Pilots who fly long distances by live video need a quadcopter frame kit that carries a large battery and action cameras, keeps the picture steady and can be repaired in the field. They fit their own motors, propellers, cameras, antennas and battery. The flight electronics sit under a removable cover.

Dealers sell it and hold the spares, so the list of arm spares must be short. The maker is a small machine shop with one assembler. It holds no carbon-fibre sheet and can't print rubber-like plastics.

The frame must accept:
- motors with four M3 holes on a 19 mm circle, 90 g each with propeller;
- boards on 30.5 or 20 mm squares;
- a 20 mm wide flight camera with M2 side screws, its lens 14 mm ahead of them;
- the standard three-prong action-camera fitting with M5 bolt;
- SMA video antennas and an XT90 battery plug;
- a 30.5 × 32.5 × 14.5 mm video transmitter and a 22 mm square satellite module.

| Need | Target or limit |
|---|---|
| Volume | 150 a year |
| Propellers | 216 mm, at least 5 mm between tips |
| Size without propellers | 400 × 320 × 85 mm |
| Mass with electronics, without the pilot's units | 600 g |
| Thrust | 25 N per motor |
| Lowest arm bending frequency | at least 100 Hz |
| Horizontal knock at a motor | 50 N, no lasting shift |
| Action cameras | 0.3 kg in all, in 5 g turns |
| Battery | 7 N, 22.2 V; 200 A for up to 5 s |
| Flight camera | 90° clear width, 0 to 25° tilt |
| Video transmitter | 9 W, at most 65 K over air in flight |
| Arm repair | hand tools, electronics left wired |

# The design

**What the propellers and loads dictate**

Two 216 mm propellers with 5 mm between them need motors at least 221 mm apart. I put the front motors at x = ±156, y = −100 and the rear ones at ±138, 122. Those on one side are then √(18² + 222²) = 222.7 mm apart, which leaves 6.7 mm. Play at the root and motor screws can take 1.6 mm of that; with the rear motors at y = 121 it would leave only 4.1 mm. The centre of thrust lies at y = 11.

Three cases size the structure: 25 N up at each motor, 50 N sideways at a motor, and 0.3 kg of camera at 5 g, or 15 N, on top of the nose.

**Four arms that can be replaced**

| Layout | For | Against |
|---|---|---|
| One-piece frame plate | Few joints | One broken tip scraps it, and the electronics must come off |
| One 18 × 8 mm bar per motor | Simple; slightly stiffer upward | A 50 N knock with root screws 15 mm apart loads them with 50 × 130 / 15 = 430 N |
| Two narrow struts per motor | The knock becomes push and pull | Eight pieces and a joint at each motor |

I choose two struts. The rear pair meets at 24°, so the knock puts 50 / (2 sin 12°) = 120 N along each, about a quarter of the single bar's screw load.

Struts laid over each other at full thickness would put their roots on two levels. Instead each ends in a whole motor pad of half thickness, 4 mm, and the two pads make up the 8 mm. Because the lap is at mid-thickness, a strut turned over fits the other side. Dealers stock four shapes for eight struts.

**Stiffness against mass**

The plates are phenolic laminate, at about 7.5 GPa. Struts of the same sheet would be too soft. The rear arm is the softer one. Taking each strut as a cantilever (3EI/L³), the outer would give 4.6 N/mm over 120 mm and the inner 1.9 N/mm over 175 mm. With 90 g at the tip, √(6500 / 0.09) / 2π = 43 Hz. That would miss 100 Hz by a wide margin.

Thickness could cure it: stiffness must rise 5.4 times, which takes 14 mm struts. Eight phenolic struts weigh about 160 g at 8 mm, so this would add 120 g and break the mass limit.

I keep 8 mm and make the struts of carbon laminate with 60 GPa along the fibres. The maker holds no such sheet, so they are bought in cut to drawing. They weigh about 180 g and are eight times as stiff: 43 × √8 = 121 Hz. Some 20 g of strut, reinforcement and screws swings with the motor, which leaves 121 × √(90 / 110) = 109 Hz if the roots are rigid.

Strength is not the difficulty. The rear outer strut takes about 18 N of the thrust, and 18 × 120 / (9.8 × 8² / 6) = 21 MPa where it leaves the plates, against some 400 MPa for the carbon laminate.

**A sandwich that locates itself**

The roots lie between a 3 mm bottom plate and a 2.5 mm middle plate. Each root has one M4 screw and one or two M3 screws. The inner roots also bear on an 8 mm middle reinforcement with 45° flanks, so a push from an arm passes into solid laminate as well as into screws. A 3 mm reinforcement under each motor pad spreads the screw heads over the thin laps.

**A cage for two cameras**

The flight camera sits between two plates 22 mm apart, with a 1 mm spacer on each side. These plates need threads in their lower edges. Laminate would split there, so they are 5 mm 7075 aluminium, pocketed to a 2 mm web. Four sloping slots let the camera move and tilt. With its lens 9.3 mm behind the cage's front edge, it sees 2 × atan(11 / 9.3) = 100°.

The action camera's prongs stand above, on two standoffs that cross the cage. At 5 g, with the camera's mass 30 mm above its pivot and 78 mm above the deck, each foot screw takes 7.5 × 78 / 7.5 = 78 N.

**Electronics under one cover**

The boards stand at y = −32 on silicone grommets. The video transmitter lies ahead of them on four small pads, with slots in both plates beneath it. About 33 cm² of its case is in moving air; at 50 W/m²K the rise is 9 / (0.0033 × 50) = 55 K.

Two laminate backbones on edge, 25 mm apart, carry the satellite module under the roof slots and the antenna sockets in a V. The canopy lifts straight off after four M3 screws. Antennas come off first.

The battery plug opens aft. Two 10 AWG leads, 5.3 mm² each, run forward to the motor controller; 200 A for 5 s warms them by about 36 K if no heat escapes. A 1000 µF capacitor sits at the controller. Leads to the backbones lie in loops, so the backbones lift without unplugging. Motor wires leave through notches in the canopy's rim.

The battery hangs below on a 3 mm rubber pad, thicker than the screw heads. Its straps lie at y = 8 and 34.5, at and behind the centre of thrust, so the pack can slide aft to balance cameras.

**Making 150 a year**

This volume doesn't repay moulds.

| Pieces | Material | Process and what it asks |
|---|---|---|
| Struts | Carbon laminate, 8 mm, 60 GPa along the fibres | Bought in, routed to drawing; inside corners 1.8 mm for a 3 mm cutter; struts lie along the fibres with the lap up |
| Plates, reinforcements, backbones | Phenolic laminate, 2.5 to 8 mm | Routed; inside corners 1.8 mm for a 3 mm cutter |
| Camera plates, body brackets | Aluminium 7075-T6 | Milled from flat bar, tapped, tumbled, anodised |
| Canopy | PA12 | Sintered from powder; 1.8 mm wall |
| Camera mount, bumper, holders | PA12 | Sintered; 0.4 mm play |
| Battery pad | EPDM, 3 mm | Cut from self-adhesive sheet |

PA12 does not stretch over a standoff. Each sleeve therefore has small ribs that interfere by 0.15 mm and crush as it goes on. Screws, press nuts, standoffs, straps and electronics are bought.

**Assembly and repair**

Eight M4 and eight M3 screws stand head-down on a fixture and act as pins. The reinforcement, struts and middle plate drop over them. The cage is built aside and screwed on, followed by the holders, the boards, the backbones and the canopy.

To change an outer strut, remove four motor screws and two or three root screws. For an inner one the canopy comes off too, so that a spanner can hold the nut while the stack screw is backed out from below. The tip is then sprung 4 mm clear of its partner. At the front, where each strut yields 1 mm to about 32 N, both bend 2 mm and this takes 2 × 32 = 64 N by hand. The boards stay wired.

**Check against the brief**

| Target | Verdict |
|---|---|
| 150 a year | Not shown: no moulds or dies are needed, but the one assembler's hours for three frames a week have to be worked out |
| Propeller gap 5 mm | Met nominally: 6.7 mm. Open at worst: 0.1 mm of play at the root screws and 0.1 mm at the motor screws can shift a rear motor 0.2 / sin 12° = 1 mm, 0.8 mm of it forward, and a front motor 0.8 mm aft, which leaves √(18² + 222²) − 216 − 2 × 0.8 = 5.1 mm before routing tolerance; worst gap to be measured, and the rear motors moved aft if it is under 5 mm |
| 400 × 320 × 85 mm | Met: 345 × 281 × 74 mm |
| 600 g | Open: 550 g by estimate, only 8% under; to be weighed, and pieces lightened if it is over |
| 25 N thrust | Struts hold by calculation, 21 MPa of some 400 MPa at the worst root; plates and motor pads to be tested |
| 100 Hz | Open: 109 Hz by calculation with rigid roots, but the plates give, and a loss of 1 − (100 / 109)² = 16% of the stiffness uses up the margin; to be measured |
| 50 N knock | 120 N per strut gives only 120 / (4 × 5.5) = 5.5 MPa on the plates; lasting shift in the screw clearances to be tested |
| 0.3 kg at 5 g | By calculation 78 N per foot screw and, sideways, 27 MPa if the 3 × 14 mm middle prong works alone, against some 48 MPa for sintered PA12; the bolt's grip on the tilt to be tested |
| Battery | Voltage met: both boards are rated for a full pack's 25.2 V. Strap and pad grip to be tested |
| 200 A for 5 s | Leads warm by 36 K; the plug, rated 90 A continuous, to be tested |
| 90° view, 0 to 25° tilt | Width met: 100°; tilt to be tested |
| Video at most 65 K | 55 K by estimate; to be tested |
| Arm repair | To be tested; no board lead has to be undone |
| Units to accept | Met as drawn: 19 mm motor circle, 30.5 and 20 mm board squares, 20 mm between camera spacers, three prongs with a 5.2 mm bore, SMA sockets, XT90 plug, 30.9 × 32.9 mm transmitter seat, 22.4 mm satellite seat |

The arms have the margin to watch: 109 Hz counts on rigid roots, and the phenolic plates that hold them give a little. No frame is released until its arms have been measured above 100 Hz on a complete frame. If they fall short, the plates must be stiffer or the struts thicker.

Smaller points stay open. With the flight camera level, the bumper fills the picture from about 14° below its centre; it must be lowered, or the buyer asked. The antenna holder on the right of the cage must come off to fit that camera; it needs an opening over the screw. The motor reinforcements are loose until the motors are on, so they must be packed apart.

design.py (build123d, millimetres) builds the pieces and their assembly, and ends with product, the parts list, where each made piece names the folder of its shop programs. Its other words: bodies: what moves as one, the first standing still; joins: how the copies of a body hold; joints: a tree, each at 0 in the pose drawn; after: joints that move first; holds_by: the pair that keeps a setting, or hand, or load; flexible: thin and springy; cables: drawn only; order: each copy with the way it comes from, and how far; show: about six seconds of the product at work; comes_out: pulls right out; part_of: the larger machine; in_place: wound, tied or threaded where it sits; carries: the load of its use; yearly: how many are made in a year; spec: the ratings, loads, sizes and flows of such a product; tools: tool points with their payload. Part 1 of 2:

FILE: design.py
"""Oxylus 8.5 long-range FPV frame: twin-strut arms, aluminium camera cage and printed canopy.

x points to the aircraft's left, the nose is toward -y. The buyer's electronics under the canopy are drawn;
the motors, propellers, cameras, antennas and battery are not.
"""
import functools
import math

from build123d import *


# Levels of the sandwich
BELLY = 5
BOTTOM_T, ARM_T, MIDDLE_T = 3, 8, 2.5
ARM_Z = BELLY + BOTTOM_T
PAD_Z = ARM_Z + ARM_T
DECK = PAD_Z + MIDDLE_T

# Holes and fits
M2_CLEAR, M3_CLEAR, M4_CLEAR, M5_CLEAR = 2.2, 3.2, 4.2, 5.2
M3_PITCH, M3_TAP_DRILL = 0.5, 2.5
M3_NUT_SEAT, M4_NUT_SEAT = 4.2, 5.4  # shanks of the press nuts
M2_POST_D, M3_POST_D, POST_THREAD = 3.5, 5, 8  # round aluminium standoffs
FIT = 0.1  # between routed pieces that key into each other
PLAY = 0.4  # across a printed seat or sleeve
CRUSH, CRUSH_R, CRUSH_L = 0.15, 0.6, 3  # ribs by which a printed sleeve grips its standoff: interference, radius, length
INSIDE_R = 1.8  # inside corners, for a 3 mm cutter
LEAD_IN = 0.3

# Motor pads: 28xx motor face, four M3 on a 19 mm circle
MOTOR_PCD, MOTOR_BORE = 19, 8
PAD_R, PAD_CORNER_R = 16.6, 3
NOTCH_R, NOTCH_AT = 9, 20.4
LAP_T = ARM_T / 2  # the two struts of an arm are halved into each other at the pad
BACKING_T, BACKING_INSET = 3, 3  # motor reinforcement
MOTOR_SCREW_L = BACKING_T + ARM_T + 3  # 3 go into the motor's base
MOTORS = {"front": (156, -100), "rear": (138, 122)}
PAD_TURN = {"front": 7, "rear": 14}

# Struts of the left side: centre and width at the root, then at the motor
EARS = {"front": (26, -104), "rear": (26, 58.5)}
EAR_BOSS_R = 5.6
STRUTS = {
    ("front", "outer"): (EARS["front"], 10, (156, -101.7), 6),
    ("front", "inner"): ((30, -33.8), 11, (156, -96.7), 8.6),
    ("rear", "inner"): ((35, -25.5), 12.4, (138, 117.3), 9),
    ("rear", "outer"): (EARS["rear"], 10, (138, 124), 6.5),
}
AFT = {"front": -1, "rear": 1}
ROOT_BLEND_R = 9

# Centre section, where the inner struts meet under the board stack
STACK_Y = -32
STACK_PITCH, SMALL_PITCH = 30.5, 20  # flight-controller patterns
STACK_SCREW_L = 35
WING_SCREW = (25.5, 6)  # from the stack's centre
KEY_DIAGONAL, WING_DIAGONAL = 24.6, 41.5  # 45 degree flanks of the middle reinforcement and of the roots
KEY_HALF, KEY_REACH = 10, 22
VENT_D = 8

# Body plates
NOSE_Y, TAIL_Y = -110, 65
EAR_X, EAR_REAR_Y = 33.6, -97.5
FRONT_HALF, BOTTOM_REAR_HALF, MIDDLE_REAR_HALF = 20.7, 22.2, 19
STRAP_W, STRAP_T = 20, 1
SLOT_X, SLOT_L, SLOT_W = 17, 22, 3
STRAPS_Y = (8, 34.5)  # at and behind the centre of thrust; the pack slides aft in them to balance a camera
GRIP_T, GRIP_HALF, GRIP_Y, HEAD_ROOM = 3, 21, (-54, 63), 6.6  # battery pad, thicker than the screws' heads
ACCESS_M2 = 4.2  # screws and driver pass the bottom plate
TAIL_POST, TAIL_POST_L = (14, 50.5), 18

# Camera cage; places on its side are (y, z)
CAGE_GAP, CAGE_T, CAGE_WEB = 22, 5, 2
CAGE_X = CAGE_GAP / 2
CAGE_OUT, INSERT_X = CAGE_X + CAGE_T, CAGE_X + FIT / 2  # the plates squeeze the camera mount and the bumper
CAMERA_W, SPACER_D = 20, 6  # micro flight camera with M2 side screws; a 19 mm one takes a 0.5 shim on each side
SPACER_T = (CAGE_GAP - CAMERA_W) / 2
CAGE_POST_L = 25
POST_SEAT_D, POST_SEAT, HEAD_SEAT_D, HEAD_SEAT = M2_POST_D + 0.1, (CAGE_POST_L - CAGE_GAP) / 2, 4, 1.8
CAGE_POSTS = [(-137, 30), (-125, 58)]
MOUNT_POST = (-114.5, 54.8)
CAGE_FEET_Y = (-104, -96.5)
CANOPY_SCREW = (-109, 24.2)
FOOT_THREAD, FOOT_DRILL = 7.5, 9.5
TOE_Y, LUG_TOP = NOSE_Y - INSIDE_R - 0.2, 56.7
CAGE_OUTLINE = [(-140.3, 26.5, 2.5), (-126, 25.5, 6), (-121, PAD_Z, 1), (TOE_Y, PAD_Z, 0.5), (TOE_Y, DECK, INSIDE_R), (-93, DECK, 0.5), (-93, 30, 2),
                (-108, 33, 3), (-108, 43.5, 3), (-97.3, 45.5, 2), (-97.3, LUG_TOP, 3), (-110.3, LUG_TOP, INSIDE_R), (-111, 60, 1.2), (-118, 60, 5), (-121, 61.2, 5),
                (-128.5, 61.2, 2), (-137.5, 54.5, 2), (-142.5, 36.5, 2)]
CAGE_POCKET = [(-140.6, 34.6, INSIDE_R), (-133.7, 33.7, 2), (-132.5, 28, INSIDE_R), (-124, 26.2, 3), (-118, 22.5, 2), (-113, 26, 2), (-111, 34, 3),
               (-110.6, 50, 3), (-110.6, 58.3, 3.5), (-119, 58.3, 2), (-122, 54.6, 2), (-129, 54.6, 2), (-131.5, 56.3, INSIDE_R), (-135.5, 53.2, 2)]
CAGE_WINDOW = [(-133.4, 53.2, 2), (-126, 53.2, 2), (-118.8, 45.2, INSIDE_R), (-130.3, 31.5, INSIDE_R), (-133.4, 34.5, 2)]
LATTICE = [((-123.7, 29.1), 9.5), ((-119.7, 33), 12), ((-117.5, 37.6), 9), ((-115.3, 42.2), 5.5)]  # centre and length at the mouth
LATTICE_W, LATTICE_MOUTH, LATTICE_TILT = 2.3, 3.8, -20  # slots for the flight camera's M2 screws, bevelled on the inner face
LATTICE_BEVEL = (LATTICE_MOUTH - LATTICE_W) / 2
CAMERA_SETBACK = 1.2  # from the front end of the third slot: the lens looks out between the hoops and, set level, clears the bumper
CAMERA_PIVOT = tuple(Vector(LATTICE[2][0]) + Vector(CAMERA_SETBACK - (LATTICE[2][1] - LATTICE_MOUTH) / 2, 0).rotate(Axis.Z, LATTICE_TILT))[:2]

# Backbones and their brackets
SPINE_GAP, SPINE_T, SPINE_R = 25, 2.5, 4.2
SPINE_X = SPINE_GAP / 2
SPINE_FRONT, SPINE_REAR = (-101.5, 52.5), (-3, 40)
SPINE_DIP_Z, SPINE_FOOT_W = 47, 6  # the backbones dip under the antenna sockets, and end in a foot on the deck
SPINE_POSTS = [(-54, SPINE_DIP_Z), (-32, SPINE_DIP_Z)]
SPINE_KNEES = [(-80, SPINE_FRONT[1]), (-58, SPINE_DIP_Z), (-28, SPINE_DIP_Z)]
SPINE_SEAT_X = SPINE_X - FIT / 2  # faces of the lugs and brackets, over which the backbones slide down
CRADLE_Y, CRADLE_Z, CRADLE_SIZE = SPINE_FRONT[0] - SPINE_R - FIT, SPINE_FRONT[1] - SPINE_R, 13
CRADLE = [(CRADLE_Y, CRADLE_Z, SPINE_R), (CRADLE_Y + CRADLE_SIZE, CRADLE_Z, INSIDE_R), (CRADLE_Y + CRADLE_SIZE, CRADLE_Z + CRADLE_SIZE, INSIDE_R),
          (CRADLE_Y, CRADLE_Z + CRADLE_SIZE, INSIDE_R)]
LUG_LEAD_IN, LUG_LEAD_Y = 0.4, -102.5
BRACKET_T = 5
BRACKET_X = SPINE_SEAT_X - BRACKET_T / 2
BRACKET_FEET_Y = (-6, 9)
BRACKET_OUTLINE = [(-9.5, DECK, 0.5), (13, DECK, 0.5), (13, 29.5, 2), (3, 33, 3), (1, 43.5, 3), (-7, 43.5, 3), (-9.5, 30, 3)]
BRACKET_WINDOW = ((1.5, 25.5), 8, 4.5)

# Action camera mount: three-prong (GoPro) fitting with an M5 bolt
PIVOT, PRONG_R = (-114.5, 66.5), 7.2
PRONG_T, PRONG_GAP, FINGER_R = 3, 3.2, 7.9
BOLT_RECESS_D, BOLT_RECESS, M5_NUT_AF = 9.6, 3.2, 8.3
MOUNT_BASE = [(-132, 58.7, 0.8), (-128.5, 61.4, 2), (-123.5, 62, 2), (-121.7, 66.5), (-107.3, 66.5), (-110, 58, 3), (-110, 50.6, 3), (-118, 50.6, 3), (-123, 54.6, 3), (-129, 54.6, 1)]
BROW_R, BROW_AT = 24, (-153, 58)  # an upright hollow that arches the lip over the flight camera's lens
BUMPER = [(-140.2, 26.7, 2.4), (-133.5, 26.7, 2), (-133, 32, 2), (-139, 36, 1), (-142.3, 36, 1)]
BUMPER_KEY, KEY_SEAT_D, KEY_SEAT = (-139.3, 33.3), 2.5, 1.2  # pegs that stop the bumper turning

# Side holder for an upright receiver antenna
FLANGE_T = 2
FINGER_Y, FINGER_T = -117.5, 4
FLANGE = [(-129.8, 58.5, 1.5), (-126, 62.3, 3), (-120, 60.5, 3), (FINGER_Y, 53.5, 2), (FINGER_Y + FINGER_T, 53.5), (FINGER_Y + FINGER_T, 17), (FINGER_Y, 17), (-123.5, 27, 3),
          (-131, 33, 1.5), (-128, 37, 3), (-123.5, 42, 8), (-125, 51, 10)]
UPPER_FINGER = [(-17, 48.5), (-17, 53.5), (-20, 59, 2), (-24, 59.3, 3), (-32.3, 58.6, 1.6), (-30.5, 54.6, 1.8), (-24.5, 53.5, 1), (-24.5, 48.5, 1)]  # (x, z)
LOWER_FINGER = [(-17, 17), (-17, 29), (-25.8, 29, 2), (-26, 23, 3), (-23.8, 17.5, 2)]
TIE_HOLE = (-27.4, 56.7)
RIBS, RIB_PITCH, RIB_START, RIB_TILT, RIB_SIZE = 7, 2.6, (-121.5, 33), -35, (15, 1.2)
FLANGE_KEY_Z = 33.5  # the key ends below the head of the flight camera's screw

# Receiver antenna mount under the nose
CHEEK_X, CHEEK_T, TONGUE_T = 15, 1.8, 2
CHEEK = [(-110.5, PAD_Z - PLAY), (-111.5, 1, 2), (-115.3, 0, 3), (-119.7, 2.3, 3), (-121, 8.2, 6), (-120, PAD_Z - PLAY)]
CROSS_BAR = (4.5, 6)
TONGUE_SCREW, TONGUE_HALF = (4.5, -104.5), 9  # the mount has screws of its own
ANTENNA_CLIP, ANTENNA_D = (-119.4, 6.3), 2.2
CLIP_SEAT, CLIP_THROAT, CLIP_MOUTH = ANTENNA_D - 0.1, ANTENNA_D - 0.3, 3.2
CLIP_SLIT = (4.2, 0.8)  # lets jaws of PA12 spring

# Canopy rows: y, half width at the rim, shoulder x and z, crown z, fullness of the roof
CANOPY_WALL, RIM_Z = 1.8, PAD_Z + 0.3
CANOPY_ROWS = [(-114, 22, 18.8, 61, 67, 0.78), (-107, 22.2, 18.7, 61, 67, 0.78), (-95, 23.5, 18.5, 61, 67.1, 0.78), (-75, 23.4, 18.5, 60.7, 67.2, 0.78),
               (-60, 23.2, 18.5, 59.8, 66.7, 0.78), (-42, 22.5, 18.3, 57.3, 64.6, 0.78), (-27, 22, 18.2, 54.6, 61.3, 0.75), (-15, 21.5, 18.2, 51.7, 57.8, 0.72),
               (0, 21.2, 18.3, 46, 52, 0.7), (15, 21.2, 18.5, 39.8, 45.3, 0.7), (28, 21.2, 18.2, 35.8, 39.6, 0.75), (45, 21.3, 19.2, 36, 39.3, 0.8),
               (56, 21.4, 20.3, 36.3, 39, 0.8), (67, 21.5, 21.2, 36.5, 37.2, 0.8)]
FLARE_ROWS = [(-114, 0), (-68, 0), (-58, 0.8), (-52, 3), (-46, 7.2), (-40, 12), (-35, 15.2), (-31, 16), (-26, 14.2), (-20, 10.3), (-14, 5.8), (-8, 1.8), (-2, 0), (67, 0)]
FLARE_TOP, FLARE_SWEEP = 52, 0.4
SHOULDER_BLEND, CANOPY_SECTIONS = 1.4, 32
MOUTH = [(-112.8, RIM_Z), (-105.3, 67)]  # the leaning front edge
FIN, FIN_T = [(-29, 61.4), (45.3, 57, 0.8), (41, 52.5, 8), (35.5, 41), (20, 39), (-29, 59)], 2.2
BLISTER_SIZE, BLISTER_TOP, BLISTER_Y = (13, 7), 43, (22, 37.5)
SCOOP_X, SCOOP_SIZE, SCOOP_LEAN = 9.8, (8, 4.5), 17
SCOOP_ROWS = [(-36, -1), (-19, 1.6), (-2, 3.2), (14, 4), (30, 2.2)]  # y and depth under the roof
ROOF_SLOT_Y, ROOF_SLOT_L, ROOF_SLOT_W, ROOF_SLOT_PITCH = -76.2, 16.5, 3.8, 7.3
PORT_D, CENTRE_PORT_Y = 10.5, -41.8
SIDE_PORT, ANTENNA_V = (11.7, -43.5, 62), 18
INLETS = [[(-54.1, 41.4), (-61.8, 52.2), (-64, 44.3)], [(-93.6, 22.8), (-102, 25.4), (-97.8, 39.7), (-93.2, 32.5)]]
INLET_RAMPS = [[(-42.3, 43), (-60.2, 53.7), (-53, 41)], [(-90.5, 41), (-96.5, 43), (-90.8, 33.2)]]
RAMP_DEPTH = 0.9
WIRE_SLOT, WIRE_SLOT_SIZE, WIRE_NOTCH, WIRE_NOTCH_SIZE, FLARE_FACING = (29, -42.9, 29.2), (15, 4), (34, -40.3, 18), (14, 7), -30
REAR_NOTCH, REAR_NOTCH_SIZE, REAR_FACING = (32, -20.5, 18), (12, 9), 35  # lets a rear motor's three wires out onto its inner strut
FRONT_RELIEF = [(-115, 15), (-94.5, 15), (-96, DECK + 0.3), (-100, 21.5), (-105.5, 21.5), (-107, DECK + 0.3), (-115, DECK + 0.3)]
REAR_RELIEF_Y, TAIL_CORNER_R = 40, 2.5
SCREW_SEAT_D, SCREW_SEAT_T, SIDE_SEAT_X = 7, 1.2, 22

# What the canopy hides
VIDEO_Y, VIDEO_SIZE, VIDEO_PITCH = -75, (30.5, 32.5, 14.5), 25.5
HOLDER_WALL, HOLDER_FLOOR, RAIL_H, CORNER_H = 1.4, 6, 4, 4
TUNNEL_W, CROSS_TUNNEL_W = 18, 18  # the air under the video unit passes between its four pads
LATCH_W, LATCH_T, BARB, LATCH_RAMP = 9, 1.8, 0.7, 2.5
LATCH_ROOM = 0.25  # between the video unit and the barbs, so that they spring in over it
RECEIVER_Y, RECEIVER_SIZE = -100.5, (17, 11)  # ahead of the video unit, in the cool air
M2_NUT_AF, M2_NUT_H, M2_NUT_Z = 4.1, 1.6, 2
BOARD_T, GROMMET_H, PRESS_NUT_H = 1.6, 7, 1.5
ESC_SIZE, FC_SIZE = (40, 43), (37, 37)
ESC_Z = DECK + PRESS_NUT_H + (GROMMET_H - BOARD_T) / 2
FC_Z = ESC_Z + GROMMET_H
VIDEO_Z, RECEIVER_Z, FC_SOCKET_Z = DECK + HOLDER_FLOOR, DECK + HOLDER_WALL, FC_Z + BOARD_T + 1.5
STACK_TOP = DECK + PRESS_NUT_H + 2 * GROMMET_H
GPS_Y, GPS_SIDE, TRAY_Z = -71, 22, 54.5
BUZZER_Y, BUZZER_D = -90.5, 9
SMA_D, SMA_L, SMA_AF, SMA_COLLAR, SMA_TAIL = 6.35, 10, 8, 1.5, 8  # SMA bulkhead socket, 1/4-36
SMA_Z, SHELF_T, SHELF_L = 55, 2.2, 12.4  # the sockets end 2.6 above the roof, so that fingers and spanner turn an antenna's nut
SMA_X = SIDE_PORT[0] - (SIDE_PORT[2] - SMA_Z) * math.tan(math.radians(ANTENNA_V))
SLEEVE_R, SLEEVE_SPLIT = 3.8, 5
XT90_SIZE, XT90_PITCH = (21.2, 21, 10.2), 11  # XT90 battery plug
XT90_GRIP_AT, XT90_GRIP = 15.5, (0.9, 7)  # the finger grips in its narrow sides
XT90_Z = DECK + XT90_SIZE[2] / 2
USB_MOUNT_SIZE, USB_PEG_X = (17, 18), 5
USB_BOARD, USB_SHELL, USB_NOSE = (12, 14, 1.2), (9, 7.4, 3.3), 2  # USB-C receptacle, which stands out from its board
USB_Y, USB_Z = TAIL_Y - USB_MOUNT_SIZE[1] / 2, PAD_Z - (PLAY + USB_SHELL[2]) / 2
LEAD_D, LEAD_X = 5, 3.6  # 10 AWG silicone battery leads, where the capacitor lies on them
LEAD_Z = ESC_Z + BOARD_T + 0.3 + LEAD_D / 2
CAPACITOR_D, CAPACITOR_L, CAPACITOR_Y = 10, 20, -5
CAPACITOR_Z, TIE_Y = LEAD_Z + math.sqrt((CAPACITOR_D + LEAD_D) ** 2 / 4 - LEAD_X ** 2), CAPACITOR_Y + CAPACITOR_L / 2
SOLDER_Y = STACK_Y + ESC_SIZE[1] / 2 - 1.5

UP = (Align.CENTER, Align.CENTER, Align.MIN)
DOWN = (Align.CENTER, Align.CENTER, Align.MAX)
SIDES = (1, -1)


# ---------------------------------------------------------------- sketch helpers

def outline(corners):
    """A face through corners (u, v) or (u, v, radius)."""
    points = [c[:2] for c in corners]
    if sum(a[0] * b[1] - a[1] * b[0] for a, b in zip(points, points[1:] + points[:1])) < 0:
        points.reverse()
    with BuildSketch(mode=Mode.PRIVATE) as shape:
        Polygon(*points, align=None)
        for corner in corners:
            if len(corner) == 3:
                fillet(shape.vertices().sort_by_distance((*corner[:2], 0))[0], corner[2])
    return shape.sketch


def symmetric(corners):
    return corners + [(-c[0], *c[1:]) for c in reversed(corners)]


def both(points):
    return [(side * p[0], *p[1:]) for p in points for side in SIDES]


def square(y, pitch):
    return both([(pitch / 2, y - pitch / 2), (pitch / 2, y + pitch / 2)])


def polar(radius, angle):
    return Vector(radius, 0).rotate(Axis.Z, angle)


def cutter_rounded(sketch):
    """The sketch as a cutter leaves it: inside corners rounded, outside corners broken."""
    wire = sketch.face().outer_wire()
    for amount in (INSIDE_R, -INSIDE_R - LEAD_IN, LEAD_IN):
        wire = wire.offset_2d(amount)
    return Face(wire)


def holes(places, diameter):
    with BuildSketch(mode=Mode.PRIVATE) as pattern:
        with Locations(*places):
            Circle(diameter / 2)
    return pattern.sketch


def sleeve_bore(diameter, length, post_d=None):
    """A bore along x with a lead-in at both ends. For a standoff, three tapered crush ribs stand inside each end."""
    r, end = diameter / 2, length / 2
    with BuildPart(mode=Mode.PRIVATE) as bore:
        with BuildSketch():
            add(outline(symmetric([(end, 0), (end, r + LEAD_IN), (end - LEAD_IN, r)])))
        revolve(axis=Axis.X)
        if post_d:
            with BuildPart(mode=Mode.PRIVATE) as rib:
                with BuildSketch():
                    add(outline(symmetric([(CRUSH_L / 2, 0), (CRUSH_L / 2, CRUSH_R / 3), (CRUSH_L / 2 - CRUSH_R, CRUSH_R)])))
                revolve(axis=Axis.X)
            spots = [polar(post_d / 2 - CRUSH + CRUSH_R, angle) for angle in (30, 150, 270)]
            with Locations(*both([(end - LEAD_IN - CRUSH_L / 2, spot.X, spot.Y) for spot in spots])):
                add(rib.part, mode=Mode.SUBTRACT)
    return bore.part


def gripping_bore(place, post_d, half):
    """For a standoff across the frame at (y, z)."""
    return Pos(0, *place) * sleeve_bore(post_d + PLAY, 2 * half, post_d)


def lattice(width):
    with BuildSketch(mode=Mode.PRIVATE) as slots:
        for centre, length in LATTICE:
            with Locations(centre):
                SlotCenterToCenter(length - LATTICE_MOUTH, width, rotation=LATTICE_TILT)
    return slots.sketch


# ---------------------------------------------------------------- arms

WING_SCREWS = {end: (WING_SCREW[0], STACK_Y + AFT[end] * WING_SCREW[1]) for end in AFT}
STACK_SCREWS = {end: (STACK_PITCH / 2, STACK_Y + AFT[end] * STACK_PITCH / 2) for end in AFT}
CAGE_FEET = [(CAGE_X + CAGE_T / 2, y) for y in CAGE_FEET_Y]
BRACKET_FEET = [(BRACKET_X, y) for y in BRACKET_FEET_Y]
M4_SCREWS = both([*EARS.values(), *WING_SCREWS.values()])
LONG_SCREWS = both([*CAGE_FEET, BRACKET_FEET[0], TAIL_POST])


def pad_place(end):
    return Location(MOTORS[end], PAD_TURN[end])


def motor_screws(end):
    return [Vector(MOTORS[end]) + polar(MOTOR_PCD / 2, PAD_TURN[end] + a) for a in range(0, 360, 90)]


def pad_outline(inset=0):
    with BuildSketch(mode=Mode.PRIVATE) as pad:
        Circle(PAD_R - inset)
        with PolarLocations(NOTCH_AT, 4, 45):
            Circle(NOTCH_R + 0.8 * inset, mode=Mode.SUBTRACT)
        fillet([v for v in pad.vertices() if min(abs(v.X), abs(v.Y)) > 1], PAD_CORNER_R - inset / 2)
    return pad.sketch


def strut_edge(end, which, side, along):
    """A point on one edge of a strut's taper: along is 0 at the root and 1 at the motor."""
    root, root_w, tip, tip_w = STRUTS[end, which]
    run = Vector(tip) - Vector(root)
    point = Vector(root) + run * along + run.normalized().rotate(Axis.Z, 90) * side * (root_w + (tip_w - root_w) * along) / 2
    return point.X, point.Y


def strut_bar(end, which, start=0.0):
    return outline([strut_edge(end, which, side, along) for side, along in ((-1, start), (-1, 1), (1, 1), (1, start))])


def strut_place(end, which):
    """A strut's own frame: origin on the motor axis at half thickness, x along the fibres."""
    root, _, tip, _ = STRUTS[end, which]
    return Location((*MOTORS[end], ARM_Z + ARM_T / 2), (0, 0, math.degrees(math.atan2(tip[1] - root[1], tip[0] - root[0]))))


def strut_root(end, which):
    """What is clamped between the plates, with the places of its M4 and M3 screws."""
    with BuildSketch(mode=Mode.PRIVATE) as root:
        if which == "inner":  # a foot that bears on the middle reinforcement
            foot = [(WING_DIAGONAL - 5, 0), (KEY_DIAGONAL, 0), (KEY_HALF, KEY_DIAGONAL - KEY_HALF, 2.5), (KEY_HALF, KEY_REACH, 2),
                    (WING_DIAGONAL - KEY_REACH, KEY_REACH, 2), (WING_DIAGONAL - 5, 5)]
            add(outline([(c[0], STACK_Y + AFT[end] * c[1], *c[2:]) for c in foot]))
            return root.sketch, WING_SCREWS[end], [STACK_SCREWS[end]]
        add(holes([EARS[end]], 2 * EAR_BOSS_R))
        if end == "front":  # a paddle under the camera plate
            (x, y), (foot_x, foot_y) = EARS[end], CAGE_FEET[1]
            add(outline([(x, y - EAR_BOSS_R), (foot_x - 4.5, y - EAR_BOSS_R, 3), (foot_x - 4.5, foot_y + 4.5, 3), (foot_x + 4, foot_y + 4.5, 3), (x - 5, y + EAR_BOSS_R), (x, y + EAR_BOSS_R)]))
            return root.sketch, EARS[end], CAGE_FEET
        middle = (Vector(TAIL_POST) + Vector(EARS[end])) / 2
        SlotCenterPoint(middle, EARS[end], 9.6)  # runs on under the tail standoff
        return root.sketch, EARS[end], [TAIL_POST]


@functools.cache
def strut_profile(end, which):
    with BuildSketch(mode=Mode.PRIVATE) as profile:
        add(pad_place(end) * pad_outline())
        add(strut_bar(end, which, -0.04))
        add(strut_root(end, which)[0])
        if which == "inner":
            with Locations((0, STACK_Y - AFT[end] * (15 - FIT / 2))):  # mitre against the other inner strut
                Rectangle(120, 30, mode=Mode.SUBTRACT)
            fillet(profile.vertices().sort_by_distance((WING_DIAGONAL - 10, STACK_Y + AFT[end] * 10))[0], ROOT_BLEND_R)
    return cutter_rounded(profile.sketch)


def strut(end, which):
    """A whole pad at half thickness on a tapered bar. Its shoulder keys into the lobes of the other strut's pad."""
    home = Location(MOTORS[end], strut_place(end, which).orientation.Z).inverse()
    other, lap_side = ("outer", -1) if which == "inner" else ("inner", 1)
    _, m4, m3 = strut_root(end, which)
    with BuildPart() as part:
        with BuildSketch():
            add(home * strut_profile(end, which))
            add(home * holes([MOTORS[end]], MOTOR_BORE), mode=Mode.SUBTRACT)
            add(home * holes(motor_screws(end) + m3, M3_CLEAR), mode=Mode.SUBTRACT)
            add(home * holes([m4], M4_CLEAR), mode=Mode.SUBTRACT)
        extrude(amount=ARM_T / 2, both=True)
        with BuildSketch():
            Circle(PAD_R + 10)
            add(home * (strut_bar(end, which) - Face(strut_profile(end, other).outer_wire().offset_2d(FIT))), mode=Mode.SUBTRACT)
        extrude(amount=lap_side * LAP_T, mode=Mode.SUBTRACT)
    return part.part


def make_front_inner_strut():
    return strut("front", "inner")


def make_rear_inner_strut():
    return strut("rear", "inner")


def make_front_outer_strut():
    return strut("front", "outer")


def make_rear_outer_strut():
    return strut("rear", "outer")


def make_motor_reinforcement():
    with BuildPart() as backing:
        with BuildSketch():
            add(pad_outline(BACKING_INSET))
            Circle(M3_CLEAR / 2, mode=Mode.SUBTRACT)  # reaches the motor's shaft screw
            with PolarLocations(MOTOR_PCD / 2, 4):
                Circle(M3_CLEAR / 2, mode=Mode.SUBTRACT)
        extrude(amount=BACKING_T)
    return backing.part


def make_middle_reinforcement():
    """Keys the four inner roots together and backs the brackets."""
    half, diagonal = KEY_HALF - FIT, KEY_DIAGONAL - 1.5 * FIT
    tongue_x, tongue_y = BRACKET_X + 4, STRAPS_Y[0] - (STRAP_W + PLAY) / 2
    corners = [(half, STACK_Y - KEY_REACH, 3), (half, STACK_Y + half - diagonal, INSIDE_R), (diagonal, STACK_Y, 2), (half, STACK_Y + diagonal - half, INSIDE_R),
               (half, STACK_Y + KEY_REACH + FIT, INSIDE_R), (tongue_x, STACK_Y + KEY_REACH + FIT, 2), (tongue_x, tongue_y, 3)]
    with BuildPart() as key:
        with BuildSketch():
            add(outline(symmetric(corners)))
            add(holes([(0, STACK_Y)], VENT_D), mode=Mode.SUBTRACT)
            add(holes(square(STACK_Y, SMALL_PITCH) + both(BRACKET_FEET[:1]), M3_CLEAR), mode=Mode.SUBTRACT)
        extrude(amount=ARM_T)
    return key.part


# ---------------------------------------------------------------- body plates

def plate_outline(rear_half, wing_x, front_diagonal, rear_diagonal, ear_blend):
    ear_y = EARS["rear"][1]
    return outline(symmetric([
        (EAR_X, NOSE_Y, 5), (EAR_X, EAR_REAR_Y, 6.5), (FRONT_HALF, EAR_REAR_Y, 2),
        (FRONT_HALF, STACK_Y - front_diagonal + FRONT_HALF, 12), (wing_x, STACK_Y - front_diagonal + wing_x, 4),
        (wing_x, STACK_Y + rear_diagonal - wing_x, 4), (rear_half, STACK_Y + rear_diagonal - rear_half, 12),
        (rear_half, ear_y - 2.5 - (EAR_X - rear_half) * math.tan(math.radians(32)), ear_blend), (EAR_X, ear_y - 2.5, 4), (EAR_X, TAIL_Y, 4.5)]))


def make_bottom_plate():
    with BuildPart() as plate:
        with BuildSketch():
            add(plate_outline(BOTTOM_REAR_HALF, 35, WING_DIAGONAL, WING_DIAGONAL, 10))
            with Locations(*both([(SLOT_X, y) for y in STRAPS_Y])):
                SlotOverall(SLOT_L + 1, SLOT_W + 0.2, rotation=90, mode=Mode.SUBTRACT)
            with Locations((0, VIDEO_Y)):
                SlotOverall(26, VENT_D, rotation=90, mode=Mode.SUBTRACT)  # air for the video unit
            add(holes([(0, STACK_Y)], VENT_D), mode=Mode.SUBTRACT)
            add(holes(M4_SCREWS, M4_CLEAR), mode=Mode.SUBTRACT)
            add(holes(LONG_SCREWS + square(STACK_Y, STACK_PITCH) + square(STACK_Y, SMALL_PITCH), M3_CLEAR), mode=Mode.SUBTRACT)
            add(holes(both([(USB_PEG_X, USB_Y)]), M3_CLEAR), mode=Mode.SUBTRACT)
            add(holes(square(VIDEO_Y, VIDEO_PITCH), ACCESS_M2), mode=Mode.SUBTRACT)
            add(holes(both([TONGUE_SCREW]), M3_NUT_SEAT), mode=Mode.SUBTRACT)
        extrude(amount=BOTTOM_T)
    return plate.part


def make_battery_pad():
    """Self-adhesive rubber under the belly: grips the pack and keeps it off the screws' heads."""
    inner = SLOT_X - SLOT_W / 2 - PLAY
    with BuildPart() as pad:
        with BuildSketch():
            add(outline(symmetric([(GRIP_HALF, GRIP_Y[0], 4), (GRIP_HALF, GRIP_Y[1], 4)])))
            with Locations(*both([(inner + SLOT_W * 2, y) for y in STRAPS_Y])):  # the straps pass here
                RectangleRounded(SLOT_W * 4, STRAP_W + 1, 1.5, mode=Mode.SUBTRACT)
            for small, large in zip(square(STACK_Y, SMALL_PITCH), square(STACK_Y, STACK_PITCH)):  # screws of either board pattern
                SlotCenterPoint((Vector(small) + Vector(large)) / 2, large, HEAD_ROOM, mode=Mode.SUBTRACT)
            add(holes(both([BRACKET_FEET[0], TAIL_POST]), HEAD_ROOM), mode=Mode.SUBTRACT)
            add(holes([(0, STACK_Y)], VENT_D), mode=Mode.SUBTRACT)
        extrude(amount=GRIP_T)
    return pad.part


def make_middle_plate():
    with BuildPart() as plate:
        with BuildSketch():
            add(plate_outline(MIDDLE_REAR_HALF, 33.5, WING_DIAGONAL - 0.8, WING_DIAGONAL - 2, 8))
            with Locations((0, VIDEO_Y), (0, 27)):
                SlotOverall(24, VENT_D, rotation=90, mode=Mode.SUBTRACT)  # air for the video unit, way for the USB lead
            add(holes([(0, STACK_Y)], VENT_D), mode=Mode.SUBTRACT)
            add(holes(M4_SCREWS, M4_NUT_SEAT), mode=Mode.SUBTRACT)
            add(holes(square(STACK_Y, STACK_PITCH), M3_NUT_SEAT), mode=Mode.SUBTRACT)
            add(holes(LONG_SCREWS + both(BRACKET_FEET[1:]) + square(STACK_Y, SMALL_PITCH), M3_CLEAR), mode=Mode.SUBTRACT)
            add(holes(square(VIDEO_Y, VIDEO_PITCH) + square(VIDEO_Y, SMALL_PITCH), M2_CLEAR), mode=Mode.SUBTRACT)
        extrude(amount=MIDDLE_T)
    return plate.part


def make_backbone():
    """Stands on edge from a cradle in the cage to a bracket, with its foot on the deck; drawn flat in (y, z)."""
    with BuildSketch(mode=Mode.PRIVATE) as profile:
        with BuildLine(mode=Mode.PRIVATE) as centre:
            FilletPolyline(SPINE_FRONT, *SPINE_KNEES, SPINE_REAR, radius=20)
        SlotArc(centre.wire(), 2 * SPINE_R)
        with Locations(SPINE_REAR):
            Rectangle(SPINE_FOOT_W, SPINE_REAR[1] - DECK, align=(Align.CENTER, Align.MAX))
        with Locations((STACK_SCREWS["rear"][1], BELLY + STACK_SCREW_L + 1.5)):  # clears the tip of a stack screw
            Circle(5, align=(Align.CENTER, Align.MAX), mode=Mode.SUBTRACT)
    with BuildPart() as backbone:
        with BuildSketch():
            add(cutter_rounded(profile.sketch))
            add(holes([SPINE_FRONT, *SPINE_POSTS, SPINE_REAR], M3_CLEAR), mode=Mode.SUBTRACT)
        extrude(amount=SPINE_T / 2, both=True)
    return backbone.part


# ---------------------------------------------------------------- aluminium

@functools.cache
def make_left_camera_plate():
    """x runs outward from the inner face."""
    lug_t = SPINE_SEAT_X - CAGE_X
    with BuildPart() as plate:
        with BuildSketch(Plane.YZ):
            add(outline(CAGE_OUTLINE))
        extrude(amount=CAGE_T)
        chamfer(plate.faces().filter_by(Plane.YZ).edges(), LEAD_IN)
        with BuildSketch(Plane.YZ):
            add(lattice(LATTICE_W))
        extrude(amount=CAGE_T, mode=Mode.SUBTRACT)
        chamfer([edge for wire in plate.faces().sort_by(Axis.X)[0].inner_wires() for edge in wire.edges()], LATTICE_BEVEL)
        with BuildSketch(Plane.YZ):
            add(outline(CAGE_WINDOW))
            add(holes(CAGE_POSTS, M2_CLEAR))
            add(holes([MOUNT_POST, SPINE_FRONT], M3_CLEAR))
            add(holes([CANOPY_SCREW], 3))  # M3
        extrude(amount=CAGE_T, mode=Mode.SUBTRACT)
        with BuildSketch(Plane.YZ.offset(CAGE_WEB)):
            add(outline(CAGE_POCKET))
        extrude(amount=CAGE_T, mode=Mode.SUBTRACT)
        with BuildSketch(Plane.YZ.offset(lug_t)):  # cradle for the backbone
            add(outline(CRADLE))
        extrude(amount=CAGE_T, mode=Mode.SUBTRACT)
        with BuildSketch(Plane.XZ.offset(-LUG_LEAD_Y)):  # its lead-in
            with Locations((lug_t, LUG_TOP)):
                RegularPolygon(LUG_LEAD_IN, 4)
        extrude(amount=-CRADLE_SIZE, mode=Mode.SUBTRACT)
        with Locations(*[Plane((0, *place), z_dir=(-1, 0, 0)) for place in CAGE_POSTS]):  # seats of the standoffs
            CounterSinkHole(POST_SEAT_D / 2, POST_SEAT_D / 2 + LEAD_IN, POST_SEAT, 90)
        with Locations(Plane((0, *BUMPER_KEY), z_dir=(1, 0, 0))):
            Cylinder(KEY_SEAT_D / 2, KEY_SEAT, align=UP, mode=Mode.SUBTRACT)
        with Locations(*[Plane((CAGE_T, *place), z_dir=(1, 0, 0)) for place in CAGE_POSTS]):  # sink the screws' heads
            Cylinder(HEAD_SEAT_D / 2, HEAD_SEAT, align=DOWN, mode=Mode.SUBTRACT)
        with Locations(*[(CAGE_T / 2, y, DECK) for y in CAGE_FEET_Y]):
            Cylinder(1.5, FOOT_THREAD, align=UP, mode=Mode.SUBTRACT)  # M3
            Cylinder(M3_TAP_DRILL / 2, FOOT_DRILL, align=UP, mode=Mode.SUBTRACT)
    return plate.part


def make_right_camera_plate():
    with BuildPart() as plate:
        add(make_left_camera_plate())
        mirror(about=Plane.YZ, mode=Mode.REPLACE)
    return plate.part


def make_body_bracket():
    """Carries the tail of a backbone."""
    centre, length, width = BRACKET_WINDOW
    with BuildPart() as bracket:
        with BuildSketch(Plane.YZ):
            add(outline(BRACKET_OUTLINE))
        extrude(amount=BRACKET_T / 2, both=True)
        chamfer(bracket.faces().filter_by(Plane.YZ).edges(), LEAD_IN)
        with BuildSketch(Plane.YZ):
            with Locations(centre):
                SlotOverall(length, width, rotation=90)
            add(holes([SPINE_REAR], 3))  # M3
        extrude(amount=BRACKET_T / 2, both=True, mode=Mode.SUBTRACT)
        with Locations(*[(0, y, DECK) for y in BRACKET_FEET_Y]):
            Cylinder(1.5, FOOT_THREAD, align=UP, mode=Mode.SUBTRACT)  # M3
            Cylinder(M3_TAP_DRILL / 2, FOOT_DRILL, align=UP, mode=Mode.SUBTRACT)
    return bracket.part


# ---------------------------------------------------------------- canopy

def row_at(rows, y):
    """The sizes at y, on smooth curves that pass through the rows and never overshoot them."""
    rates = [[(v - u) / (b[0] - a[0]) for u, v in zip(a, b)] for a, b in zip(rows, rows[1:])]
    slopes = [rates[0], *([2 * p * q / (p + q) if p * q > 0 else 0 for p, q in zip(a, b)] for a, b in zip(rates, rates[1:])), rates[-1]]
    k = max([0] + [i for i, row in enumerate(rows[:-1]) if row[0] <= y])
    h = rows[k + 1][0] - rows[k][0]
    t = (y - rows[k][0]) / h
    return [(1 + 2 * t) * (1 - t) ** 2 * a + t * (1 - t) ** 2 * h * p + t * t * (3 - 2 * t) * b + t * t * (t - 1) * h * q
            for a, b, p, q in zip(rows[k], rows[k + 1], slopes[k], slopes[k + 1])][1:]


def flank_x(y, z):
    """Half width of the canopy: a flank that leans in toward the shoulder, and the flare over the arm roots."""
    rim, shoulder_x, shoulder_z, _, _ = row_at(CANOPY_ROWS, y)
    rise = max(z - RIM_Z, 0)
    share = min(rise / (FLARE_TOP - RIM_Z), 1)
    swept = min(y + FLARE_SWEEP * share * max(y - STACK_Y, 0), TAIL_Y)
    flare = row_at(FLARE_ROWS, swept)[0] * math.cos(share * math.pi / 2) ** 2
    return rim + (shoulder_x - rim) * (rise / (shoulder_z - RIM_Z)) ** 1.8 + flare


def smooth_curve(point, start, end, spans):
    """Tangent cubic spans that follow point(t)."""
    step = (end - start) / spans
    knots = [(point(t), (point(t + step / 30) - point(t - step / 30)) * 5) for t in (start + k * step for k in range(spans + 1))]
    return [Edge.make_bezier(a, a + way_a, b - way_b, b) for (a, way_a), (b, way_b) in zip(knots, knots[1:])]


def canopy_section(y, wall):
    """The section at y, or the room inside it: two flanks, two rounded shoulders and the roof."""
    _, _, shoulder_z, crown, full = row_at(CANOPY_ROWS, y)
    low, high, top = RIM_Z - wall, shoulder_z - 0.7 * wall, crown - 1.05 * wall
    blend = SHOULDER_BLEND - wall / 3

    def flank_point(z):
        lean = math.hypot(1, flank_x(y + 0.5, z) - flank_x(y - 0.5, z), flank_x(y, z + 0.5) - flank_x(y, z - 0.5))
        return Vector(flank_x(y, z) - wall * lean, y, z)

    def roof_point(x):
        return Vector(x, y, high + (top - high) * (1 - abs(x / corner.X) ** math.log(1 - full, 0.5)))

    corner = flank_point(high)
    flank = smooth_curve(flank_point, low, high - blend, 5)
    roof = smooth_curve(roof_point, corner.X - blend, blend - corner.X, 3)
    left = [*flank, Edge.make_bezier(flank[-1] @ 1, corner, roof[0] @ 0)]
    right = [edge.mirror(Plane.YZ) for edge in reversed(left)]
    return Wire([*left, *roof, *right, Edge.make_line(right[-1] @ 0, flank[0] @ 0)])


def canopy_loft(wall):
    first, last = CANOPY_ROWS[0][0], CANOPY_ROWS[-1][0]
    return Solid.make_loft([canopy_section(first + (last - first) * k / (CANOPY_SECTIONS - 1), wall) for k in range(CANOPY_SECTIONS)])


def roof_scoops(wall):
    """The hollows on both sides of the fin."""
    with BuildPart(mode=Mode.PRIVATE) as scoops:
        for y, depth in SCOOP_ROWS:
            _, _, shoulder_z, crown, full = row_at(CANOPY_ROWS, y)
            with BuildSketch(Plane.XZ.offset(-y - wall * (y == SCOOP_ROWS[-1][0]))):
                with Locations((SCOOP_X, shoulder_z + (crown - shoulder_z) * full + SCOOP_SIZE[1] - depth)):
                    Ellipse(SCOOP_SIZE[0] + wall, SCOOP_SIZE[1] + wall, rotation=-SCOOP_LEAN)
        loft()
        mirror(about=Plane.YZ)
    return scoops.part


def blister(wall):
    """The barrel under the fin's tail, with a sloping front."""
    with BuildPart(mode=Mode.PRIVATE) as hood:
        with BuildSketch(Plane.XZ.offset(wall - BLISTER_Y[1])):
            with Locations((0, BLISTER_TOP - BLISTER_SIZE[1])):
                Ellipse(BLISTER_SIZE[0] - wall, BLISTER_SIZE[1] - wall)
        extrude(amount=BLISTER_Y[1])
        split(bisect_by=Plane((0, BLISTER_Y[0], BLISTER_TOP), z_dir=(0, 1, -0.3)).offset(wall))
        split(bisect_by=Plane.XY.offset(BLISTER_TOP - 9.5 - wall / 2))
    return hood.part


def make_canopy():
    seat_z = DECK + TAIL_POST_L
    with BuildPart(mode=Mode.PRIVATE) as room:
        add(canopy_loft(CANOPY_WALL))
        split(bisect_by=Plane.XZ.offset(CANOPY_WALL - TAIL_Y))
        add(roof_scoops(CANOPY_WALL), mode=Mode.SUBTRACT)
        add(blister(CANOPY_WALL))
        with Locations(*both([(*TAIL_POST, seat_z)])):  # pads that rest on the tail standoffs
            Cylinder(SCREW_SEAT_D / 2 + 1, 6, align=UP, mode=Mode.SUBTRACT)
        for side in SIDES:  # bosses that bear on the camera plates
            with Locations(Plane((side * (CAGE_OUT + FIT), *CANOPY_SCREW), z_dir=(side, 0, 0))):
                Cylinder(3.2, 8, align=UP, mode=Mode.SUBTRACT)

    with BuildPart(mode=Mode.PRIVATE) as openings:  # of the left side
        with BuildSketch(Plane.YZ.offset(CAGE_OUT)):
            for corners in INLET_RAMPS:
                add(outline(corners))
        extrude(amount=12)
        add(canopy_loft(RAMP_DEPTH), mode=Mode.SUBTRACT)
        with BuildSketch(Plane.YZ.offset(CAGE_OUT)):
            for corners in INLETS:
                add(outline(corners))
        extrude(amount=12)
        for centre, size, facing in ((WIRE_SLOT, WIRE_SLOT_SIZE, FLARE_FACING), (WIRE_NOTCH, WIRE_NOTCH_SIZE, FLARE_FACING), (REAR_NOTCH, REAR_NOTCH_SIZE, REAR_FACING)):
            with BuildSketch(Plane(centre, x_dir=polar(1, facing + 90), z_dir=polar(1, facing))):
                SlotOverall(*size)
            extrude(amount=5.5, both=True)
        with Locations(Location(SIDE_PORT, (0, ANTENNA_V, 0))):
            Cylinder(PORT_D / 2, 10)
        with Locations((sma_place(1) * Pos(0, 0, SMA_L)).position):  # lets the canopy rise straight off the socket
            Cylinder(SMA_D / 2 + 0.6, 18)
        with BuildSketch():  # rounded corner of the tail
            with Locations((CANOPY_ROWS[-1][1] + 0.2 - TAIL_CORNER_R, TAIL_Y + 0.1 - TAIL_CORNER_R)):
                Rectangle(2 * TAIL_CORNER_R, 2 * TAIL_CORNER_R, align=Align.MIN)
                Circle(TAIL_CORNER_R, mode=Mode.SUBTRACT)
        extrude(amount=FLARE_TOP)
        with Locations((*TAIL_POST, seat_z + SCREW_SEAT_T)):
            Cylinder(SCREW_SEAT_D / 2, 4, align=UP)
            Cylinder(M3_CLEAR / 2, 6)
        with Locations((*TAIL_POST, seat_z)):
            Cone(M3_POST_D / 2 + 1, M3_POST_D / 2 + 0.2, 2, align=DOWN)
        with Locations(Plane((SIDE_SEAT_X, *CANOPY_SCREW), z_dir=(1, 0, 0))):
            Cylinder(3, 3, align=UP)
            Cylinder(M3_CLEAR / 2, 14)
        mirror(about=Plane.YZ)

    with BuildPart() as canopy:
        add(canopy_loft(0))
        split(bisect_by=Plane.XZ.offset(-TAIL_Y))
        add(roof_scoops(0), mode=Mode.SUBTRACT)
        add(blister(0))
        with BuildSketch(Plane.YZ):
            add(outline(FIN))
        extrude(amount=FIN_T / 2, both=True)
        with Locations(*both([(*TAIL_POST, seat_z)])):  # whole, level seats for the rear screws where the roof falls away
            Cylinder(SCREW_SEAT_D / 2, SCREW_SEAT_T, align=UP)
        add(room.part, mode=Mode.SUBTRACT)
        lean = Vector(0, *MOUTH[1]) - Vector(0, *MOUTH[0])
        split(bisect_by=Plane((0, *MOUTH[0]), z_dir=lean.cross(Vector(1, 0, 0))))
        add(openings.part, mode=Mode.SUBTRACT)
        with BuildSketch(Plane.XY.offset(FLARE_TOP + 5)):
            with Locations((0, ROOF_SLOT_Y)):
                with GridLocations(ROOF_SLOT_PITCH, 0, 3, 1):
                    SlotOverall(ROOF_SLOT_L, ROOF_SLOT_W, rotation=90)
            with Locations((0, CENTRE_PORT_Y)):
                Circle(PORT_D / 2)
        extrude(amount=15, mode=Mode.SUBTRACT)
        with BuildSketch(Plane.YZ):  # the rim steps over the ears of the middle plate
            add(outline(FRONT_RELIEF))
            add(outline([(REAR_RELIEF_Y, PAD_Z - 1), (TAIL_Y + 1, PAD_Z - 1), (TAIL_Y + 1, DECK + 0.3), (REAR_RELIEF_Y + 2, DECK + 0.3)]))
        extrude(amount=EAR_X, both=True, mode=Mode.SUBTRACT)
        with BuildSketch(Plane.XZ.offset(-TAIL_Y)):  # door for the battery plug and the cooling air
            with Locations((0, DECK)):
                RectangleRounded(30, 30, 3)
        extrude(amount=CANOPY_WALL + 1, both=True, mode=Mode.SUBTRACT)
    return canopy.part


# ---------------------------------------------------------------- printed holders

def make_action_camera_mount():
    with BuildPart() as mount:
        with BuildSketch(Plane.YZ):
            add(outline(MOUNT_BASE))
            with Locations(PIVOT):
                Circle(PRONG_R)
        extrude(amount=INSERT_X, both=True)
        for side in SIDES:  # gaps for the camera's two fingers
            with BuildSketch(Plane.YZ.offset(side * (PRONG_T + PRONG_GAP) / 2)):
                with Locations(PIVOT):
                    Circle(FINGER_R)
                    with Locations((0, 3)):
                        Rectangle(24, 14)
            extrude(amount=PRONG_GAP / 2, both=True, mode=Mode.SUBTRACT)
        add(Pos(0, *PIVOT) * sleeve_bore(M5_CLEAR, 2 * INSERT_X), mode=Mode.SUBTRACT)
        with BuildSketch(Plane.YZ.offset(-INSERT_X)):
            add(holes([PIVOT], BOLT_RECESS_D))
        extrude(amount=BOLT_RECESS, mode=Mode.SUBTRACT)
        with BuildSketch(Plane.YZ.offset(INSERT_X)):  # for the bolt's nut
            with Locations(PIVOT):
                RegularPolygon(M5_NUT_AF / 2, 6, major_radius=False)
        extrude(amount=-BOLT_RECESS, mode=Mode.SUBTRACT)
        with Locations(Location((0, *BROW_AT), (15, 0, 0))):
            Cylinder(BROW_R, 50, mode=Mode.SUBTRACT)
        add(gripping_bore(CAGE_POSTS[1], M2_POST_D, INSERT_X), mode=Mode.SUBTRACT)
        add(gripping_bore(MOUNT_POST, M3_POST_D, INSERT_X), mode=Mode.SUBTRACT)
    return mount.part


def make_nose_bumper():
    with BuildPart() as bumper:
        with BuildSketch(Plane.YZ):
            add(outline(BUMPER))
        extrude(amount=INSERT_X, both=True)
        with BuildSketch(Plane.YZ):
            add(holes([BUMPER_KEY], KEY_SEAT_D - PLAY))
        extrude(amount=CAGE_X + KEY_SEAT - PLAY / 2, both=True)
        add(gripping_bore(CAGE_POSTS[0], M2_POST_D, INSERT_X), mode=Mode.SUBTRACT)
    return bumper.part

def make_side_antenna_holder():
    """On the right camera plate: two fingers to which an upright T antenna is tied."""
    face = Plane.YZ.offset(-CAGE_OUT - FLANGE_T)
    with BuildPart() as holder:
        with BuildSketch(face):
            add(outline(FLANGE))
            add(holes(CAGE_POSTS[1:], M2_CLEAR), mode=Mode.SUBTRACT)
        extrude(amount=FLANGE_T)
        with BuildSketch(face):
            with Locations(*[(RIB_START[0], RIB_START[1] + k * RIB_PITCH) for k in range(RIBS)]):
                SlotOverall(*RIB_SIZE, rotation=RIB_TILT)
            add(outline(FLANGE), mode=Mode.INTERSECT)
        extrude(amount=-0.7)
        with BuildSketch(Plane.XZ.offset(-FINGER_Y)):
            add(outline(UPPER_FINGER))
            add(outline(LOWER_FINGER))
            add(holes([TIE_HOLE], ANTENNA_D), mode=Mode.SUBTRACT)
        extrude(amount=-FINGER_T)
        with BuildSketch(Plane.YZ.offset(-CAGE_OUT)):  # key in the plate's pocket
            add(outline(CAGE_POCKET))
            offset(amount=-PLAY / 2)
            add(outline(FLANGE), mode=Mode.INTERSECT)
            split(bisect_by=Plane.XZ.offset(-FLANGE_KEY_Z))
        extrude(amount=CAGE_T - CAGE_WEB - 0.5)
        with Locations(Plane((-CAGE_OUT, *CAGE_POSTS[1]), z_dir=(1, 0, 0))):  # pilot in the seat for the screw's head
            Cylinder(HEAD_SEAT_D / 2 - 0.15, HEAD_SEAT, align=UP)
            Cylinder(M2_CLEAR / 2, HEAD_SEAT, align=UP, mode=Mode.SUBTRACT)
    return holder.part


def make_receiver_antenna_mount():
    """Two cheeks under the nose, in which a level T antenna clips."""
    clip_y, clip_z = ANTENNA_CLIP
    throat = [(clip_y, CLIP_THROAT), (clip_y - 0.7, CLIP_THROAT), (clip_y - 2.2, CLIP_MOUTH)]
    with BuildPart() as mount:
        with BuildSketch(Plane.YZ.offset(CHEEK_X - CHEEK_T)):
            add(outline(CHEEK))
            add(holes([ANTENNA_CLIP], CLIP_SEAT), mode=Mode.SUBTRACT)
            add(outline([(y, clip_z + side * width / 2) for side in SIDES for y, width in throat[::side]]), mode=Mode.SUBTRACT)
            with Locations((clip_y + CLIP_SLIT[0] / 2, clip_z)):
                SlotOverall(*CLIP_SLIT, mode=Mode.SUBTRACT)
        extrude(amount=CHEEK_T)
        mirror(about=Plane.YZ)
        with BuildSketch(Plane.XY.offset(BELLY - TONGUE_T)):  # passes between the heads of the cage's screws
            add(outline(symmetric([(CHEEK_X - 0.5, NOSE_Y - 2.5), (CHEEK_X - 0.5, NOSE_Y + 1), (TONGUE_HALF, NOSE_Y + 2, 2), (TONGUE_HALF, TONGUE_SCREW[1] + 4, 3)])))
            add(holes(both([TONGUE_SCREW]), M3_CLEAR), mode=Mode.SUBTRACT)
        extrude(amount=TONGUE_T)
        with Locations((0, NOSE_Y - PLAY, BELLY - TONGUE_T)):  # cross bar that carries the cheeks
            Box(2 * CHEEK_X - 1, *CROSS_BAR, align=(Align.CENTER, Align.MAX, Align.MIN))
    return mount.part


def make_video_holder():
    """Two rails with four pads, four corners and two latches hold the video unit clear in the air; a tongue carries the receiver."""
    width, length, top = VIDEO_SIZE[0] + PLAY, VIDEO_SIZE[1] + PLAY, HOLDER_FLOOR + VIDEO_SIZE[2] + LATCH_ROOM
    side_x, barb_x = width / 2, VIDEO_SIZE[0] / 2 - BARB
    tongue_x, tongue_y = RECEIVER_SIZE[0] / 2 + 0.5, RECEIVER_Y - VIDEO_Y - RECEIVER_SIZE[1] / 2 - 0.5
    with BuildPart() as holder:
        with BuildSketch():
            RectangleRounded(width + 2 * LATCH_T, length + 2 * HOLDER_WALL, 1.5)
        extrude(amount=HOLDER_FLOOR + CORNER_H)
        with BuildSketch(Plane.XY.offset(HOLDER_FLOOR)):
            RectangleRounded(width, length, 1.5)
        extrude(amount=CORNER_H, mode=Mode.SUBTRACT)
        chamfer(holder.faces().sort_by(Axis.Z)[-1].inner_wires()[0].edges(), 0.5)
        with Locations((0, 0, HOLDER_WALL)):  # air passes lengthwise
            Box(TUNNEL_W, 2 * length, top, align=UP, mode=Mode.SUBTRACT)
        with Locations((0, 0, RAIL_H)):  # and across
            Box(2 * width, CROSS_TUNNEL_W, top, align=UP, mode=Mode.SUBTRACT)
        with BuildSketch():
            add(outline(symmetric([(tongue_x, tongue_y, 1.5), (tongue_x, -length / 2)])))
        extrude(amount=HOLDER_WALL)
        with BuildSketch():  # and up through the deck
            RectangleRounded(TUNNEL_W - 2, length - 6, 2)
            add(holes(square(0, VIDEO_PITCH), M2_CLEAR))
        extrude(amount=HOLDER_FLOOR, mode=Mode.SUBTRACT)
        with BuildSketch(Plane.XY.offset(M2_NUT_Z)):
            with Locations(*square(0, VIDEO_PITCH)):
                RegularPolygon(M2_NUT_AF / 2, 6, major_radius=False)
            with Locations(*both([(VIDEO_PITCH / 2 + 3, side * VIDEO_PITCH / 2) for side in SIDES])):  # the nuts slide in from the sides
                Rectangle(6, M2_NUT_AF)
        extrude(amount=M2_NUT_H + PLAY, mode=Mode.SUBTRACT)
        with BuildSketch(Plane.XZ):  # latches: their ramps let the unit in from above, a fingernail on each lets it out
            add(outline([(side_x, RAIL_H), (side_x + LATCH_T, RAIL_H), (side_x + LATCH_T, top + 0.5 + LATCH_RAMP), (side_x + 0.3, top + 0.5 + LATCH_RAMP),
                         (barb_x, top + 0.5), (barb_x, top), (side_x, top)]))
            mirror(about=Plane.YZ)
        extrude(amount=LATCH_W / 2, both=True)
    return holder.part


def make_satellite_tray():
    """Hangs on two standoffs under the roof slots, with seats for the satellite module and the buzzer."""
    front, rear = SPINE_FRONT, SPINE_POSTS[0]
    floor = TRAY_Z - HOLDER_WALL
    with BuildPart() as tray:
        with BuildSketch(Plane.XY.offset(floor)):
            with Locations((0, GPS_Y)):
                RectangleRounded(GPS_SIDE + 2.4, GPS_SIDE + 2.4, 1.5)
            with Locations((0, BUZZER_Y)):
                Circle(BUZZER_D / 2 + 1.2)
        extrude(amount=HOLDER_WALL + 3)
        with BuildSketch(Plane.XY.offset(floor)):
            add(outline(symmetric([(8, front[0]), (8, GPS_Y), (SLEEVE_SPLIT, GPS_Y), (SLEEVE_SPLIT, rear[0])])))
        extrude(amount=HOLDER_WALL)
        with Locations((0, *rear)):  # web down to the rear sleeve
            Box(2 * SLEEVE_SPLIT, 2 * HOLDER_WALL, TRAY_Z - rear[1], align=UP)
        for place, half in ((front, CAGE_X - PLAY), (rear, SLEEVE_SPLIT)):
            with BuildSketch(Plane.YZ):
                add(holes([place], 2 * SLEEVE_R))
            extrude(amount=half, both=True)
            add(gripping_bore(place, M3_POST_D, half), mode=Mode.SUBTRACT)
        with BuildSketch(Plane.XY.offset(TRAY_Z)):
            with Locations((0, GPS_Y)):
                Rectangle(GPS_SIDE + PLAY, GPS_SIDE + PLAY)
            add(holes([(0, BUZZER_Y)], BUZZER_D + PLAY))
        extrude(amount=5, mode=Mode.SUBTRACT)
        chamfer([e for wire in tray.faces().filter_by(Plane.XY).group_by(Axis.Z)[-1].faces() for inner in wire.inner_wires() for e in inner.edges()], LEAD_IN)
        with BuildSketch(Plane.XY.offset(floor)):  # ways for the leads
            with Locations((0, GPS_Y)):
                RectangleRounded(15, 15, 2)
            add(holes([(0, BUZZER_Y)], BUZZER_D - 2.5))
        extrude(amount=HOLDER_WALL, mode=Mode.SUBTRACT)
    return tray.part


def sma_place(side):
    return Location((side * SMA_X, SIDE_PORT[1], SMA_Z), (0, side * ANTENNA_V, 0))


def make_video_antenna_holder():
    """A roof-shaped shelf above the backbones that stands the two SMA sockets in a V; hexagon pockets keep them from turning."""
    (front_y, post_z), (rear_y, _) = SPINE_POSTS
    half, slope, y = SPINE_X - PLAY / 2, math.tan(math.radians(ANTENNA_V)), SIDE_PORT[1]
    top, under = (SMA_Z + SMA_X * slope + rise * math.hypot(1, slope) for rise in (SHELF_T, -SMA_COLLAR))

    def gable(ridge, x):
        return outline([(0, ridge), (x, ridge - x * slope), (x, post_z - SLEEVE_R), (-x, post_z - SLEEVE_R), (-x, ridge - x * slope)])

    with BuildPart() as holder:
        with BuildSketch(Plane.YZ):  # legs
            add(outline([(front_y, post_z), (rear_y, post_z), (y + SHELF_L / 2, top), (y - SHELF_L / 2, top)]))
        extrude(amount=half, both=True)
        with BuildSketch(Plane.XZ.offset(-y)):
            add(gable(top, SPINE_X))
        extrude(amount=SHELF_L, both=True, mode=Mode.INTERSECT)
        with BuildSketch(Plane.XZ.offset(-y)):  # room under the shelf
            add(gable(under, SPINE_X))
        extrude(amount=SMA_AF / 2 + PLAY, both=True, mode=Mode.SUBTRACT)
        with BuildSketch(Plane.XZ.offset(-y)):  # shelf
            add(gable(top, SPINE_X + SPINE_T))
            add(gable(under, SPINE_X + SPINE_T), mode=Mode.SUBTRACT)
        extrude(amount=SHELF_L / 2, both=True)
        with BuildSketch(Plane.YZ):
            add(holes(SPINE_POSTS, 2 * SLEEVE_R))
        extrude(amount=half, both=True)
        with Locations((0, front_y + SLEEVE_R + PLAY, post_z)):  # room for the tray's sleeve
            Box(2 * (SLEEVE_SPLIT + PLAY), 3 * SLEEVE_R, 30, align=(Align.CENTER, Align.MAX, Align.CENTER), mode=Mode.SUBTRACT)
        for place in SPINE_POSTS:
            add(gripping_bore(place, M3_POST_D, half), mode=Mode.SUBTRACT)
        for side in SIDES:
            with BuildSketch(sma_place(side)):
                RegularPolygon((SMA_AF + LEAD_IN) / 2, 6, major_radius=False)
            extrude(amount=-SMA_COLLAR - PLAY / 2, mode=Mode.SUBTRACT)
            with Locations(sma_place(side)):
                Cylinder((SMA_D + PLAY) / 2, 2 * SHELF_T, align=UP, mode=Mode.SUBTRACT)
    return holder.part


def make_battery_plug_holder():
    """A saddle over the XT90, pressed onto the tail standoffs. Two ribs in the plug's finger grips take the pull of unplugging."""
    width, length, height = (size + PLAY for size in XT90_SIZE)
    front, rear = TAIL_Y - length + PLAY / 2, TAIL_Y - 4
    with BuildPart() as holder:
        with BuildSketch(Plane.XY.offset(DECK)):
            add(outline(symmetric([(width / 2 + HOLDER_WALL, front - HOLDER_WALL, 1), (width / 2 + HOLDER_WALL, rear, 1)])))
            add(holes(both([TAIL_POST]), 2 * SLEEVE_R))
        extrude(amount=height + HOLDER_WALL)
        for side in SIDES:
            with Locations(from_side(side, TAIL_POST[0], (TAIL_POST[1], DECK + (height + HOLDER_WALL) / 2))):
                add(sleeve_bore(M3_POST_D + PLAY, height + HOLDER_WALL, M3_POST_D), mode=Mode.SUBTRACT)
        with Locations((0, TAIL_POST[1], DECK)):  # grip, under the canopy's roof
            Box(12, 3, TAIL_POST_L, align=UP)
        with BuildSketch(Plane.XY.offset(DECK)):
            with Locations((0, front)):
                Rectangle(width, length, align=(Align.CENTER, Align.MIN))
                Rectangle(XT90_PITCH + 7, 2 * HOLDER_WALL)  # way for the solder cups
            with Locations(*both([(width / 2, TAIL_Y - XT90_GRIP_AT)])):
                Rectangle(2 * XT90_GRIP[0], XT90_GRIP[1] - PLAY, mode=Mode.SUBTRACT)
        extrude(amount=height, mode=Mode.SUBTRACT)
    return holder.part
